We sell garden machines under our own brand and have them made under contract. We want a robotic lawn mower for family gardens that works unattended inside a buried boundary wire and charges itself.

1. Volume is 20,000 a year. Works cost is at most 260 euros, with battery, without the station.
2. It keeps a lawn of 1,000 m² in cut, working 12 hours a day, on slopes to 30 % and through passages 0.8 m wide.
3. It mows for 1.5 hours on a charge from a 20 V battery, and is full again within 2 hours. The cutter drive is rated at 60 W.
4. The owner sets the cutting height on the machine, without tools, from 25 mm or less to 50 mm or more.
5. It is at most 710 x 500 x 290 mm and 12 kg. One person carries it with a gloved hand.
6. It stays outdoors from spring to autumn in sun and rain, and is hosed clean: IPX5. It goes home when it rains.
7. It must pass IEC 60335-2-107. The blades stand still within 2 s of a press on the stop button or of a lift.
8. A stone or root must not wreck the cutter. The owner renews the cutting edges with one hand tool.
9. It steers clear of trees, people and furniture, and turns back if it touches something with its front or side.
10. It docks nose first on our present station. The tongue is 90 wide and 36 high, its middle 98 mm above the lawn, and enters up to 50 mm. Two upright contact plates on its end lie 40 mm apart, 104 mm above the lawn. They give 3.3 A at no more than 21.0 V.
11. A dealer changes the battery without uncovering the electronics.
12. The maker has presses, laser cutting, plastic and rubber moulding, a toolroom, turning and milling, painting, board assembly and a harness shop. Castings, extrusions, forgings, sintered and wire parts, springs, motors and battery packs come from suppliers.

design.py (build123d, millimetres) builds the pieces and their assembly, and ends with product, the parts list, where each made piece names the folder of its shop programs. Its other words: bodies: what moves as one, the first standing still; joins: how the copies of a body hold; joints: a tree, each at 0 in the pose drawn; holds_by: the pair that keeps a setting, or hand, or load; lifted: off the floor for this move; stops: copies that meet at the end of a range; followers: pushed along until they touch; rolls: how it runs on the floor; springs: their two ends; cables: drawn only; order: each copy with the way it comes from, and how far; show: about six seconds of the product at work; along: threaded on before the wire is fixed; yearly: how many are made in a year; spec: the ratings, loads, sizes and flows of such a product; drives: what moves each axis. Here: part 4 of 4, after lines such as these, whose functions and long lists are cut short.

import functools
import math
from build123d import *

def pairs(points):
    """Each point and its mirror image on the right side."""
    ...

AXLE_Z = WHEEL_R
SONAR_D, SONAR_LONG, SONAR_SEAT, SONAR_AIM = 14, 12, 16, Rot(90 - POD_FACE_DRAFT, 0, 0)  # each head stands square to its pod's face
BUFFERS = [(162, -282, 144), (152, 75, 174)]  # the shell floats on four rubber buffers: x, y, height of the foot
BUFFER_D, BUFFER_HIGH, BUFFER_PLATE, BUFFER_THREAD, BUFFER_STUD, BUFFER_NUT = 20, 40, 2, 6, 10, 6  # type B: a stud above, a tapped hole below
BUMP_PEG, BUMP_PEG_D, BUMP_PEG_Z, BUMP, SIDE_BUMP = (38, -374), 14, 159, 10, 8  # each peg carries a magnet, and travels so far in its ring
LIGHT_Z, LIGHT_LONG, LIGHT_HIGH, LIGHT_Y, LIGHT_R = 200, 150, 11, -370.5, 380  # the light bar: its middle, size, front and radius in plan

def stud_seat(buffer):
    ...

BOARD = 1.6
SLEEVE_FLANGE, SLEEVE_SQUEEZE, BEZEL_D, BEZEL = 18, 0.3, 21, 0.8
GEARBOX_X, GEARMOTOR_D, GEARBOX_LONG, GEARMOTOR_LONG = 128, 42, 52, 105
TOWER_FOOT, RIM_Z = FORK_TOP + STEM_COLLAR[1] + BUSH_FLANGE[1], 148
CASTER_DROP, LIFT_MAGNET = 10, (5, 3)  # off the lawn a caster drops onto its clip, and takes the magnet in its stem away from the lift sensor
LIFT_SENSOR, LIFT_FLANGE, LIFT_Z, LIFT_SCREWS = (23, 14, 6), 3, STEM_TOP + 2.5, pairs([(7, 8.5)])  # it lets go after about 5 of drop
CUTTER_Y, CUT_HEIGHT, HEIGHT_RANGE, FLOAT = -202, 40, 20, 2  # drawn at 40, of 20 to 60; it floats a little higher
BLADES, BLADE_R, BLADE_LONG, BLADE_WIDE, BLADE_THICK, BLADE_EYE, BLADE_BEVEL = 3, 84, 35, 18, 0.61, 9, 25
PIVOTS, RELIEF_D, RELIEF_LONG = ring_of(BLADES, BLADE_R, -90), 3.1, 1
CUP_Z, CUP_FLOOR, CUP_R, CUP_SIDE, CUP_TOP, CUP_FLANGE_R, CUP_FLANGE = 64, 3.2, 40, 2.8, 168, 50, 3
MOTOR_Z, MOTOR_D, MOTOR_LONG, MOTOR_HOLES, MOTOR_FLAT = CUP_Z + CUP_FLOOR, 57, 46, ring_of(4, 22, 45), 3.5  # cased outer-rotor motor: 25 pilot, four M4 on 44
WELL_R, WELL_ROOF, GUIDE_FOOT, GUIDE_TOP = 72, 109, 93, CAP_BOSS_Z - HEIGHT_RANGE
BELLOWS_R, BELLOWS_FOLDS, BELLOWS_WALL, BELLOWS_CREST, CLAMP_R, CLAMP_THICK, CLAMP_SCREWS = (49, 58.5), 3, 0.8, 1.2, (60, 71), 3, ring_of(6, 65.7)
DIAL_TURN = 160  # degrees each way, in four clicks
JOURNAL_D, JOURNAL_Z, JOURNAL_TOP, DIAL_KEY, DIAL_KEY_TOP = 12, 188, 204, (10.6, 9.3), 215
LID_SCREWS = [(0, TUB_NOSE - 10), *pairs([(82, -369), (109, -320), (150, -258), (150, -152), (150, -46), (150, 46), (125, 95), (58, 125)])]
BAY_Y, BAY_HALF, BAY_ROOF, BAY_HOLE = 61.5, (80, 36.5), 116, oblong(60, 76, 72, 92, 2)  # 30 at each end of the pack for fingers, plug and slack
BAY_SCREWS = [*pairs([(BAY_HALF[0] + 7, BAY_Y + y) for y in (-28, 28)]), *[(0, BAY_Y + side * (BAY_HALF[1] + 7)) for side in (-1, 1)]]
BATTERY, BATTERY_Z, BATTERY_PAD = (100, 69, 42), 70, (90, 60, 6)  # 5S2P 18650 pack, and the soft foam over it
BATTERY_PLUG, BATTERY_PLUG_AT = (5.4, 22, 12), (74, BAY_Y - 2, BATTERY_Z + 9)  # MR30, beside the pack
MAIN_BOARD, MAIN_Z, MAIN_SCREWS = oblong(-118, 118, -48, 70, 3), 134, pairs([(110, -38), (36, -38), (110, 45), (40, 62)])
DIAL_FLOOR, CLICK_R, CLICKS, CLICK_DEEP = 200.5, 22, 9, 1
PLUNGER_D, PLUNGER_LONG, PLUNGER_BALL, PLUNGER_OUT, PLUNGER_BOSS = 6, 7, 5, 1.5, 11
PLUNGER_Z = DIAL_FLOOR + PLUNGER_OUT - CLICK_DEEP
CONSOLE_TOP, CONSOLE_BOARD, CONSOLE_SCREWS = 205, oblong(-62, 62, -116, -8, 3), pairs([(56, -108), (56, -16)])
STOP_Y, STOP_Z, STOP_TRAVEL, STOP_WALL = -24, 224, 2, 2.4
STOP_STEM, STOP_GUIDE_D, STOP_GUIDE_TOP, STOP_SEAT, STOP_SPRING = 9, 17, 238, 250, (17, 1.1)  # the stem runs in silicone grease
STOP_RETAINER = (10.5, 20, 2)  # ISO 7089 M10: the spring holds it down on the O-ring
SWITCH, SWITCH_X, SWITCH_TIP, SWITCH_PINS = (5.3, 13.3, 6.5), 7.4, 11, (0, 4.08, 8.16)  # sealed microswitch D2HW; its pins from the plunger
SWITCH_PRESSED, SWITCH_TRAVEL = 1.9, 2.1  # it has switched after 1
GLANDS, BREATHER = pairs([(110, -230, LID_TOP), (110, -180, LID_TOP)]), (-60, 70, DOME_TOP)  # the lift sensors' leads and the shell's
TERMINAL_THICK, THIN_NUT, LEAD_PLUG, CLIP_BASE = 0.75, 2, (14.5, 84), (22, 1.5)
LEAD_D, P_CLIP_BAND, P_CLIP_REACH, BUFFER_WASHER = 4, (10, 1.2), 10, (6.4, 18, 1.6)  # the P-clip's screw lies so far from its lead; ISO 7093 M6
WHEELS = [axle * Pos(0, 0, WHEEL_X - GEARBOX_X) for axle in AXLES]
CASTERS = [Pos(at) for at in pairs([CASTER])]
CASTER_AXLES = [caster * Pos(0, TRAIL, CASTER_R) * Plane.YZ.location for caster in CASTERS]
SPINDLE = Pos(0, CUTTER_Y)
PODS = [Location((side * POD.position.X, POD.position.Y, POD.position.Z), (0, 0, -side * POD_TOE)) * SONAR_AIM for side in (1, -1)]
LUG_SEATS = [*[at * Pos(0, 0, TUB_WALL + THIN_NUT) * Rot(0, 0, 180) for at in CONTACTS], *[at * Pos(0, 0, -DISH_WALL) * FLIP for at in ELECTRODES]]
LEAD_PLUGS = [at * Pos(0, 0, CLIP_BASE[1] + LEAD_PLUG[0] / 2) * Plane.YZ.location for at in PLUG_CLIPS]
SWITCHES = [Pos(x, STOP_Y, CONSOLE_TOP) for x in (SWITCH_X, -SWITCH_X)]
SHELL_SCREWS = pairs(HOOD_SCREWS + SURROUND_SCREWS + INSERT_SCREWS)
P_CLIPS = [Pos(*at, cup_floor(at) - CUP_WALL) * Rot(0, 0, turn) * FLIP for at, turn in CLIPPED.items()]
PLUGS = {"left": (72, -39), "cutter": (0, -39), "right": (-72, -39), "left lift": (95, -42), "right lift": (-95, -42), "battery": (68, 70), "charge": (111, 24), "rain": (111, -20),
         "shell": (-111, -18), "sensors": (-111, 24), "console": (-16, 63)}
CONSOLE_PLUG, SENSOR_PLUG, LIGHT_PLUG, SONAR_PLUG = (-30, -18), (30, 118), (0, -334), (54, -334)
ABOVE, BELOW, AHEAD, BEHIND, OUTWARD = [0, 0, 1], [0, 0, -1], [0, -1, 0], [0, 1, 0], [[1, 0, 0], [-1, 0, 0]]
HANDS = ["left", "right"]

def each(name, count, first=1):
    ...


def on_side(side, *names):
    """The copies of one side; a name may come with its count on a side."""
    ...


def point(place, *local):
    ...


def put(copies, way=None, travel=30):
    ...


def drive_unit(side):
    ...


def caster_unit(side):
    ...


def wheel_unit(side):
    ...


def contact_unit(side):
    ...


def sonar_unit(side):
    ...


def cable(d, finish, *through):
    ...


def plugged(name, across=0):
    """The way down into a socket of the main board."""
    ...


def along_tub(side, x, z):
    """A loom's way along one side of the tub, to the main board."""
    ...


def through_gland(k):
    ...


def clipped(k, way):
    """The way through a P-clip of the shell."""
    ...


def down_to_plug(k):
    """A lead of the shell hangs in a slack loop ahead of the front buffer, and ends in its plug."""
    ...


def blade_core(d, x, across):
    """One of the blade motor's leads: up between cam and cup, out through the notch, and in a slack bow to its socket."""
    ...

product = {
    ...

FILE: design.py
    # Blade, disc, hub, wheel, buffer and motor screws carry a dry nylon locking patch, which is not drawn
    # The inserts are set with heat, not pressed cold; cap, overlay, pad and plug clips are self-adhesive
    # The lens is bedded in its slot with clear sealant, which keeps rain off the light board
    "joins": [
        *[[f"{a}-{k}", f"{b}-{k}", how] for k in (1, 2) for a, b, how in (("Tyre", "Wheel", "overmould"), ("Wheel cover", "Wheel", "snap"), ("Axle seal", "Axle housing", "press"), ("Caster stem", "Caster fork", "press"),
                                                                       ("Ultrasonic head", "Sonar sleeve", "press"), ("Contact screw", "Charging contact", "solder"), ("Lead plug", "Plug clip", "clamp"),
                                                                       ("Wheel hub", "Wheel", "press"), ("Lift magnet", "Caster stem", "glue"))],
        *[[f"{a}-{k}", b, how] for k in (1, 2) for a, b, how in (("Sonar sleeve", "Hood-1", "press"), ("Magnet", "Skirt-1", "snap"), ("Stop switch", "Console board-1", "solder"), ("Plug clip", "Tub-1", "glue"))],
        *[[f"Axle bearing outer ring-{k}", f"Axle housing-{(k + 1) // 2}", "press"] for k in range(1, 5)], *[[bush, "Tub-1", "press"] for bush in each("Caster bush", 4)],
        *[[insert, "Skirt-1", "press"] for insert in each("Buffer insert", 4)], ["Light lens-1", "Surround-1", "glue"],
        *[[insert, "Disc-1", "press"] for insert in each("Blade insert", BLADES)], ["Spindle seal-1", "Motor cup-1", "press"], ["Detent-1", "Dial-1", "press"],
        ["Dial cap-1", "Dial-1", "glue"], ["Display pane-1", "Lid-1", "glue"], ["Overlay-1", "Lid-1", "glue"], ["Battery pad-1", "Tub-1", "glue"]],
    "joints": [
        *[{"name": f"{hand} wheel", "type": "hinge", "on": "frame", "moves": f"{hand} wheel", "at": point(WHEELS[side], 0, 0, 0), "axis": [1, 0, 0]} for side, hand in enumerate(HANDS)],
        *[{"name": f"{hand} swivel", "type": "turn-slide", "on": "frame", "moves": f"{hand} fork", "at": point(CASTERS[side], 0, 0, TOWER_FOOT), "axis": ABOVE, "range": [-CASTER_DROP, 0], "holds_by": "load", "lifted": True}
          for side, hand in enumerate(HANDS)],
        *[{"name": f"{hand} caster", "type": "hinge", "on": f"{hand} fork", "moves": f"{hand} caster", "at": point(CASTER_AXLES[side], 0, 0, 0), "axis": [1, 0, 0]} for side, hand in enumerate(HANDS)],
        {"name": "dial", "type": "hinge", "on": "frame", "moves": "dial", "at": [0, CUTTER_Y, JOURNAL_TOP], "axis": BELOW, "range": [-DIAL_TURN, DIAL_TURN], "holds_by": ["Detent ball-1", "Lid-1"]},
        {"name": "detent", "type": "slide", "on": "dial", "moves": "detent ball", "at": [0, CUTTER_Y - CLICK_R, PLUNGER_Z], "axis": ABOVE, "range": [0, PLUNGER_OUT]},
        {"name": "height", "type": "slide", "on": "frame", "moves": "carrier", "at": [0, CUTTER_Y, GUIDE_TOP], "axis": ABOVE, "range": [-HEIGHT_RANGE, HEIGHT_RANGE + FLOAT]},
        {"name": "disc", "type": "hinge", "on": "carrier", "moves": "disc", "at": [0, CUTTER_Y, MOTOR_Z], "axis": BELOW},  # clockwise from above, which tightens the hub screw
        *[{"name": f"blade {k}", "type": "hinge", "on": "disc", "moves": f"blade {k}", "at": point(SPINDLE, *at, CUT_HEIGHT), "axis": ABOVE} for k, at in enumerate(PIVOTS, 1)],
        {"name": "stop", "type": "slide", "on": "frame", "moves": "stop cap", "at": [0, STOP_Y, STOP_Z], "axis": BELOW, "range": [0, STOP_TRAVEL]},
        *[{"name": f"stop switch {k}", "type": "slide", "on": "frame", "moves": f"stop switch {k}", "at": point(at, 0, 0, SWITCH_TIP), "axis": BELOW, "range": [0, SWITCH_TRAVEL]} for k, at in enumerate(SWITCHES, 1)],
        {"name": "bump", "type": "slide", "on": "frame", "moves": "shell", "at": [0, CUTTER_Y, stud_seat(BUFFERS[0])], "axis": BEHIND, "range": [-BUMP, BUMP]}],
    "stops": [{"joint": joint, "at": at, "between": between} for joint, at, between in (
        ("dial", -DIAL_TURN, ["Dial-1", "Lid-1"]), ("dial", DIAL_TURN, ["Dial-1", "Lid-1"]), ("height", -HEIGHT_RANGE, ["Motor cup-1", "Tub-1"]), ("height", HEIGHT_RANGE + FLOAT, ["Shield-1", "Tub-1"]),
        ("stop", 0, ["Stop washer-1", "Lid-1"]), ("stop", STOP_TRAVEL, ["Stop cap-1", "Stop retainer-1"]), ("bump", -BUMP, ["Skirt-1", "Lid-1"]), ("bump", BUMP, ["Skirt-1", "Lid-1"]),
        *[stop for k, hand in enumerate(HANDS, 1) for stop in ((f"{hand} swivel.slide", 0, [f"Caster stem-{k}", f"Caster bush-{2 * k - 1}"]), (f"{hand} swivel.slide", -CASTER_DROP, [f"Stem clip-{k}", f"Caster bush-{2 * k}"]))])],
    "followers": [{"joint": "height", "between": ["Follower-1", "Height cam-1"], "toward": -1}, {"joint": "detent", "between": ["Detent ball-1", "Lid-1"], "toward": -1},
                  *[{"joint": f"stop switch {k}", "between": [f"Stop switch plunger-{k}", "Stop washer-1"], "toward": -1} for k in (1, 2)]],
    "springs": [{"copy": "Stop spring-1", "from": ["frame", [0, STOP_Y, STOP_GUIDE_TOP + STOP_RETAINER[2]]], "to": ["stop cap", [0, STOP_Y, STOP_SEAT]]},
                {"copy": "Bellows-1", "from": ["frame", [0, CUTTER_Y, WELL_ROOF]], "to": ["carrier", [0, CUTTER_Y, CUP_Z]]},
                *[{"copy": f"Buffer rubber-{k}", "from": ["frame", [*at[:2], at[2] + BUFFER_PLATE]], "to": ["shell", [*at[:2], stud_seat(at) - BUFFER_PLATE]]} for k, at in enumerate(pairs(BUFFERS), 1)]],
    "drives": [*[{"joint": f"{hand} wheel", "by": on_side(side, "Gearmotor", "Gearmotor shaft"), "rated": 2.5, "peak": 5, "speed": 192} for side, hand in enumerate(HANDS)],
               {"joint": "disc", "by": ["Blade motor-1", "Blade motor shaft-1"], "rated": 0.2, "peak": 0.5, "speed": 13800}],
    "rolls": {"along": AHEAD, "wheels": [["left wheel", "Tyre-1"], ["right wheel", "Tyre-2"], ["left caster", "Caster wheel-1"], ["right caster", "Caster wheel-2"]], "driven_by": "left wheel"},
    # Battery rail: 20 V, 13 A peak, through two 15 A plugs, a 15 A fuse and the main switch, a P-channel FET. The power key or the station closes it and the processor holds it;
    # open, it leaves bridges, converter and sensors dead, and the pack feeds only leakage. The converter takes the battery rail or the station, each through a diode, so a flat pack is charged too.
    # 5 V 1 A from a step-down converter: the motors' Hall sensors, display, buzzer, ultrasonic bursts and, each behind a resettable fuse, the lamps and the lift sensors. 3.3 V 0.5 A: processor, radio, sensor board.
    # Charging: the station gives 3.3 A and at most 21.0 V on the two nose contacts; it passes a 5 A fuse, a diode, a FET that is open at rest and a shunt.
    # The processor closes that FET only while the pack's thermistor reads 0 to 45 C, and opens it when the current has fallen to 0.25 A.
    # Each gearmotor (1 A, 2.5 A peak) has a bridge with an enable for each phase and a shunt, whose comparator ends the pulse at 2.5 A, and an eight-core lead for phases and Hall sensors.
    # The blade motor (3 A, 7.5 A peak) has three half bridges behind a slow 5 A fuse, a shunt that ends the pulse at 7.5 A, three wires of 0.75 mm2, and a seven-core lead for its Hall sensors and thermistor.
    # Stop: the two switches lie in series, through the console's lead, and clear a latch that cuts the processor off from all three bridges. Resistors then turn every low side on, which shorts the phases:
    # without software, and whether the cap is held, let go or its lead broken, the disc stands in under 1 s (13 A at first) and the wheels are braked (2.3 A). Only a start from the keys sets the latch again.
    # Lift: each caster drops when the nose or the whole mower leaves the lawn, and its Hall switch opens, as it does if its lead breaks. A lift of the tail alone takes the load off the wheels, which their shunts show,
    # and tilts the accelerometer. The processor then brakes as the stop does. Bump: the sensor board's two Hall sensors read the shell's magnets; its lead also brings the two boundary coils.
    # The right lead of the shell feeds the lamps and, by screened cores, both ultrasonic heads (100 V peak to peak from transformers on the main board); the left one goes to the rain electrodes. There is no fan.
    "cables": [
        *[cable(2.2, finish, ("frame", (BATTERY[0] / 2, BAY_Y + 28, z), (1, -1.5, 0)), ("frame", (54, BAY_Y, z), AHEAD), ("frame", (54, BAY_Y - 22, z), AHEAD), ("frame", (64, BAY_Y - 32, z), OUTWARD[0]),
                ("frame", (74, BAY_Y - 22, z), BEHIND), ("frame", (BATTERY_PLUG_AT[0], BATTERY_PLUG_AT[1] - BATTERY_PLUG[1] / 2, z), BEHIND))
          for finish, z in (("red rubber", BATTERY_PLUG_AT[2] + 3.5), ("black rubber", BATTERY_PLUG_AT[2] - 3.5))],
        cable(3, "red rubber", ("frame", point(Pos(BATTERY_PLUG_AT), 0, BATTERY_PLUG[1] / 2, 0), BEHIND), ("frame", (71, 85, 96), ABOVE), ("frame", (68, 85, 121), ABOVE), ("frame", (50, 92, 134), OUTWARD[1]),
              ("frame", (8, 96, 134), OUTWARD[1]), ("frame", (-6, 98, 148), ABOVE), ("frame", (8, 100, 162), OUTWARD[0]), ("frame", (50, 100, 146), (1, 0, -0.4)),
              ("frame", (PLUGS["battery"][0], 84, MAIN_Z + BOARD + 3), AHEAD), ("frame", (*PLUGS["battery"], MAIN_Z + BOARD + 3), AHEAD)),
        *[cable(4, "black rubber", ("frame", (s * (GEARBOX_X - GEARMOTOR_LONG), -10, AXLE_Z), (-s, 0, 0)), ("frame", (s * 5, -28, AXLE_Z), AHEAD), ("frame", (s * 32, -70, 128), (s * 0.8, 0, 1)),
                ("frame", (s * 66, -56, 160), (s * 0.4, 1, 0)), *plugged(hand)) for s, hand in zip((1, -1), HANDS)],
        blade_core(3.2, 17, -5), *[blade_core(2.2, 21 + 2.5 * k, 3 * k - 1) for k in range(3)],
        cable(3.5, "grey rubber", ("frame", (*CONSOLE_PLUG, CONSOLE_TOP - BOARD - 1), BELOW), ("frame", (-48, -14, 165), (-1, 0.2, 0)), ("frame", (-88, 18, 163), BEHIND), ("frame", (-64, 42, 163), (1, 0.2, 0)), ("frame", (-32, 52, 162), (1, 0.6, 0)),
              *plugged("console")),
        cable(3.5, "grey rubber", ("frame", (-SENSOR_PLUG[0], BUMP_PEG[1] + 2, SENSOR_PLUG[1]), BEHIND), ("frame", (-50, -315, 108), (-0.6, 1, 0)), ("frame", (-124, -250, 104), BEHIND), *along_tub(-1, 124, 104),
              ("frame", (-119, 6, 162), (0.4, 1, 0)), *plugged("sensors")),
        *[cable(2.2, finish, ("frame", point(LUG_SEATS[k], 10, 0, 1.7), BEHIND), ("frame", (42 - 8 * k, -312, 102), (0.8, 1, 0.2)), ("frame", (125 - 3 * k, -250, 102), BEHIND), *along_tub(1, 125 - 3 * k, 102),
                ("frame", (121 - 3 * k, 8, 162), (-0.5, 1, 0)), *plugged("charge", 4 * k - 2)) for k, finish in enumerate(("red rubber", "black rubber"))],
        *[cable(3, "grey rubber", ("frame", point(CASTERS[k], 0, LIFT_SCREWS[0][1] + 3, LIFT_Z + LIFT_FLANGE / 2), BEHIND), ("frame", (s * 110, -290, 168), BEHIND), ("frame", (s * 110, -245, 196), BEHIND), *through_gland(k),
                ("frame", (s * 100, -205, 112), (-s * 0.2, 1, -0.3)), *along_tub(s, 97, 108), *plugged(f"{hand} lift")) for k, (s, hand) in enumerate(zip((1, -1), HANDS))],
        *[cable(LEAD_D, "black rubber", ("frame", point(LEAD_PLUGS[k], 0, 0, LEAD_PLUG[1] / 2), BEHIND), ("frame", (s * 158, -134, 150), ABOVE), ("frame", (s * 148, -144, 186), (-s, -1, 1)), ("frame", (s * 122, -168, 197), (-s, -1, 0)),
                *through_gland(2 + k), *along_tub(s, 111, 108), ("frame", (s * 111, -37, 161), BEHIND), *plugged(name)) for k, (s, name) in enumerate(zip((1, -1), ("rain", "shell")))],
        cable(LEAD_D, "black rubber", ("shell", (*LIGHT_PLUG, LIGHT_Z + 1), BEHIND), ("shell", (-30, -308, LIGHT_Z), (-1, 0.2, 0)), clipped(3, OUTWARD[1]), ("shell", (-138, -310, 190), (-1, -0.3, -0.8)), *down_to_plug(1)),
        *[cable(2, "black rubber", ("shell", point(PODS[k], 0, 0, BEZEL - SONAR_LONG), (s * 0.3, 1, 0)), ("shell", (s * 146, -324, 184), (-s, 0, -0.4)), ("shell", (s * 100, -330, 182), (-s, 0, 0)),
                ("shell", (s * 72, -318, 196), (-s, 0, 0.6)), ("shell", (s * SONAR_PLUG[0], SONAR_PLUG[1], LIGHT_Z + 1), AHEAD)) for k, s in enumerate((1, -1))],
        *[cable(1.6, "black rubber", ("shell", point(LUG_SEATS[2 + k], 10, 0, 1.7), AHEAD), ("shell", point(P_CLIPS[0], P_CLIP_REACH + s, 14, LEAD_D / 2 + P_CLIP_BAND[1]), OUTWARD[0])) for k, s in enumerate((-1, 1))],
        cable(LEAD_D, "black rubber", ("shell", point(P_CLIPS[0], P_CLIP_REACH, 14, LEAD_D / 2 + P_CLIP_BAND[1]), OUTWARD[0]), clipped(0, OUTWARD[0]), ("shell", (104, 40, 218), (0.6, -1, 0)), clipped(1, AHEAD),
              ("shell", (132, -200, 206), AHEAD), clipped(2, AHEAD), ("shell", point(P_CLIPS[2], P_CLIP_REACH, P_CLIP_BAND[0] / 2, LEAD_D / 2 + P_CLIP_BAND[1]), AHEAD), ("shell", (134, -318, 191), (1, -0.3, -0.6)), *down_to_plug(0))],
    "order": [
        put("Tub-1"), *drive_unit(0), *drive_unit(1), *caster_unit(0), *caster_unit(1),
        {"group": "cutter", "steps": [put("Motor cup-1"), put(["Blade motor-1", "Blade motor shaft-1"], ABOVE, 130), put(each("Blade motor screw seal", 4), BELOW), put(each("Blade motor screw", 4), BELOW),
                                      put("Spindle seal-1", BELOW), put("Cam bridge-1", OUTWARD[0], 120), put("Height cam-1", ABOVE, 40), put("Follower-1", ABOVE, 60), put(each("Follower screw", 3), ABOVE)]},
        put("@cutter", ABOVE, 120), put(each("Bridge screw", 2), ABOVE, 50), put("Bellows-1", BELOW, 70), put("Bellows ring-1", BELOW, 70), put(each("Bellows screw", len(CLAMP_SCREWS)), BELOW, 70),
        put("Disc hub-1", BELOW), put("Hub washer-1", BELOW), put("Hub screw-1", BELOW), put("Hub set screw-1", OUTWARD[0]), put("Shield-1", BELOW), put(each("Shield screw", 4), BELOW, 40),
        *contact_unit(0), *contact_unit(1), put("Sensor board-1", ABOVE, 80), put("Main board-1", ABOVE, 40), put(each("Main board screw", len(MAIN_SCREWS)), ABOVE, 40), put("Lid seal-1", ABOVE),
        {"group": "lid", "steps": [
            put("Lid-1"), put("Display pane-1", ABOVE), put("Overlay-1", ABOVE), put("Dial plate-1", ABOVE), *[put(each(name, 4), BELOW, 60) for name in ("Dial plate screw seal", "Dial plate screw")],
            put("Stop O-ring-1", ABOVE), put("Stop retainer-1", ABOVE), put("Stop spring-1", ABOVE), put("Stop cap-1", ABOVE, 40), put("Stop washer-1", BELOW, 80), put("Stop screw-1", BELOW, 90),
            {"group": "console", "steps": [put("Console board-1"), *[put([f"Stop switch-{k}", f"Stop switch plunger-{k}"], ABOVE) for k in (1, 2)]]}, put("@console", BELOW, 80), put(each("Console screw", 4), BELOW, 80),
            put([*each("Cable gland", len(GLANDS)), "Breather-1"], ABOVE), put(each("Gland nut", len(GLANDS) + 1), BELOW)]},
        put("@lid", ABOVE, 90), put(each("Lid screw", len(LID_SCREWS)), ABOVE), put("Dial O-ring-1", ABOVE),
        {"group": "dial", "steps": [put("Dial-1"), put(["Detent-1", "Detent ball-1"], BELOW)]}, put("@dial", ABOVE), put("Dial screw-1", ABOVE), put("Dial cap-1", ABOVE),
        {"group": "disc", "steps": [put("Disc-1"), put(each("Blade insert", BLADES), BELOW), put(each("Blade", BLADES), BELOW), put(each("Blade screw", BLADES), BELOW)]}, put("@disc", BELOW), put(each("Disc screw", 3), BELOW),
        put("Battery pad-1", BELOW, 60), put("Battery-1", BELOW, 60), put("Battery plug-1", BELOW), put("Battery gasket-1", BELOW), put("Battery cover-1", BELOW), put(each("Battery cover screw", len(BAY_SCREWS)), BELOW),
        *wheel_unit(0), *wheel_unit(1), *[put(on_side(side, name), OUTWARD[side], 20) for side in (0, 1) for name in ("Plug clip", "Lead plug")],
        {"group": "shell", "steps": [
            put("Skirt-1"), put(each("Buffer insert", 4), BELOW, 200), put(each("Magnet", 2), BELOW, 130),
            {"group": "hood", "steps": [put("Hood-1"), *sonar_unit(0), *sonar_unit(1)]}, put("@hood", ABOVE, 150),
            {"group": "surround", "steps": [put("Surround-1"), {"put": ["Light lens-1"], "path": [[0, 12, 0], [0, 0, -40]]}, {"put": ["Light board-1"], "path": [[0, 8, 0], [0, 0, -40]]}, put(each("Light screw", 2), BELOW)]},
            put("@surround", ABOVE, 80),
            put("Rear insert-1", ABOVE), put(each("Rain electrode", 2), ABOVE), put(each("Ring terminal", 2, 3), BELOW, 80), put(each("Terminal nut", 2, 3), BELOW, 80),
            put(each("Lead clip", len(P_CLIPS)), BELOW, 200), put(each("Shell screw", len(SHELL_SCREWS)), BELOW, 200),
            *[put([f"Buffer {part}-{k}" for part in ("head", "rubber", "foot")], BELOW, 200) for k in range(1, 5)]]},
        # the shell's plugs are joined last, from below
        put("@shell", ABOVE, 240), put(each("Buffer washer", 4), BELOW, 60), put(each("Buffer screw", 4), BELOW, 60)],
    "show": [{"move": {"dial": DIAL_TURN}, "seconds": 0.8}, {"move": {"dial": -DIAL_TURN / 2}, "seconds": 1}, {"light": True, "seconds": 0.3},
             {"move": {"left wheel": 200, "right wheel": 200, "disc": 2160}, "seconds": 2.4, "steady": True}, {"move": {"bump": BUMP}, "seconds": 0.2},
             {"move": {"bump": 0, "left wheel": 120, "right wheel": 120, "disc": 3240, "left swivel.turn": 180, "right swivel.turn": -180}, "seconds": 1.2}, {"move": {"stop": STOP_TRAVEL}, "seconds": 0.3}, {"move": {"stop": 0}, "seconds": 0.3}],
    "spec": {"size": [637, 496, 255], "grams": 10600, "volts": 20, "watts": 60, "ip": 5, "run_hours": 1.5}}
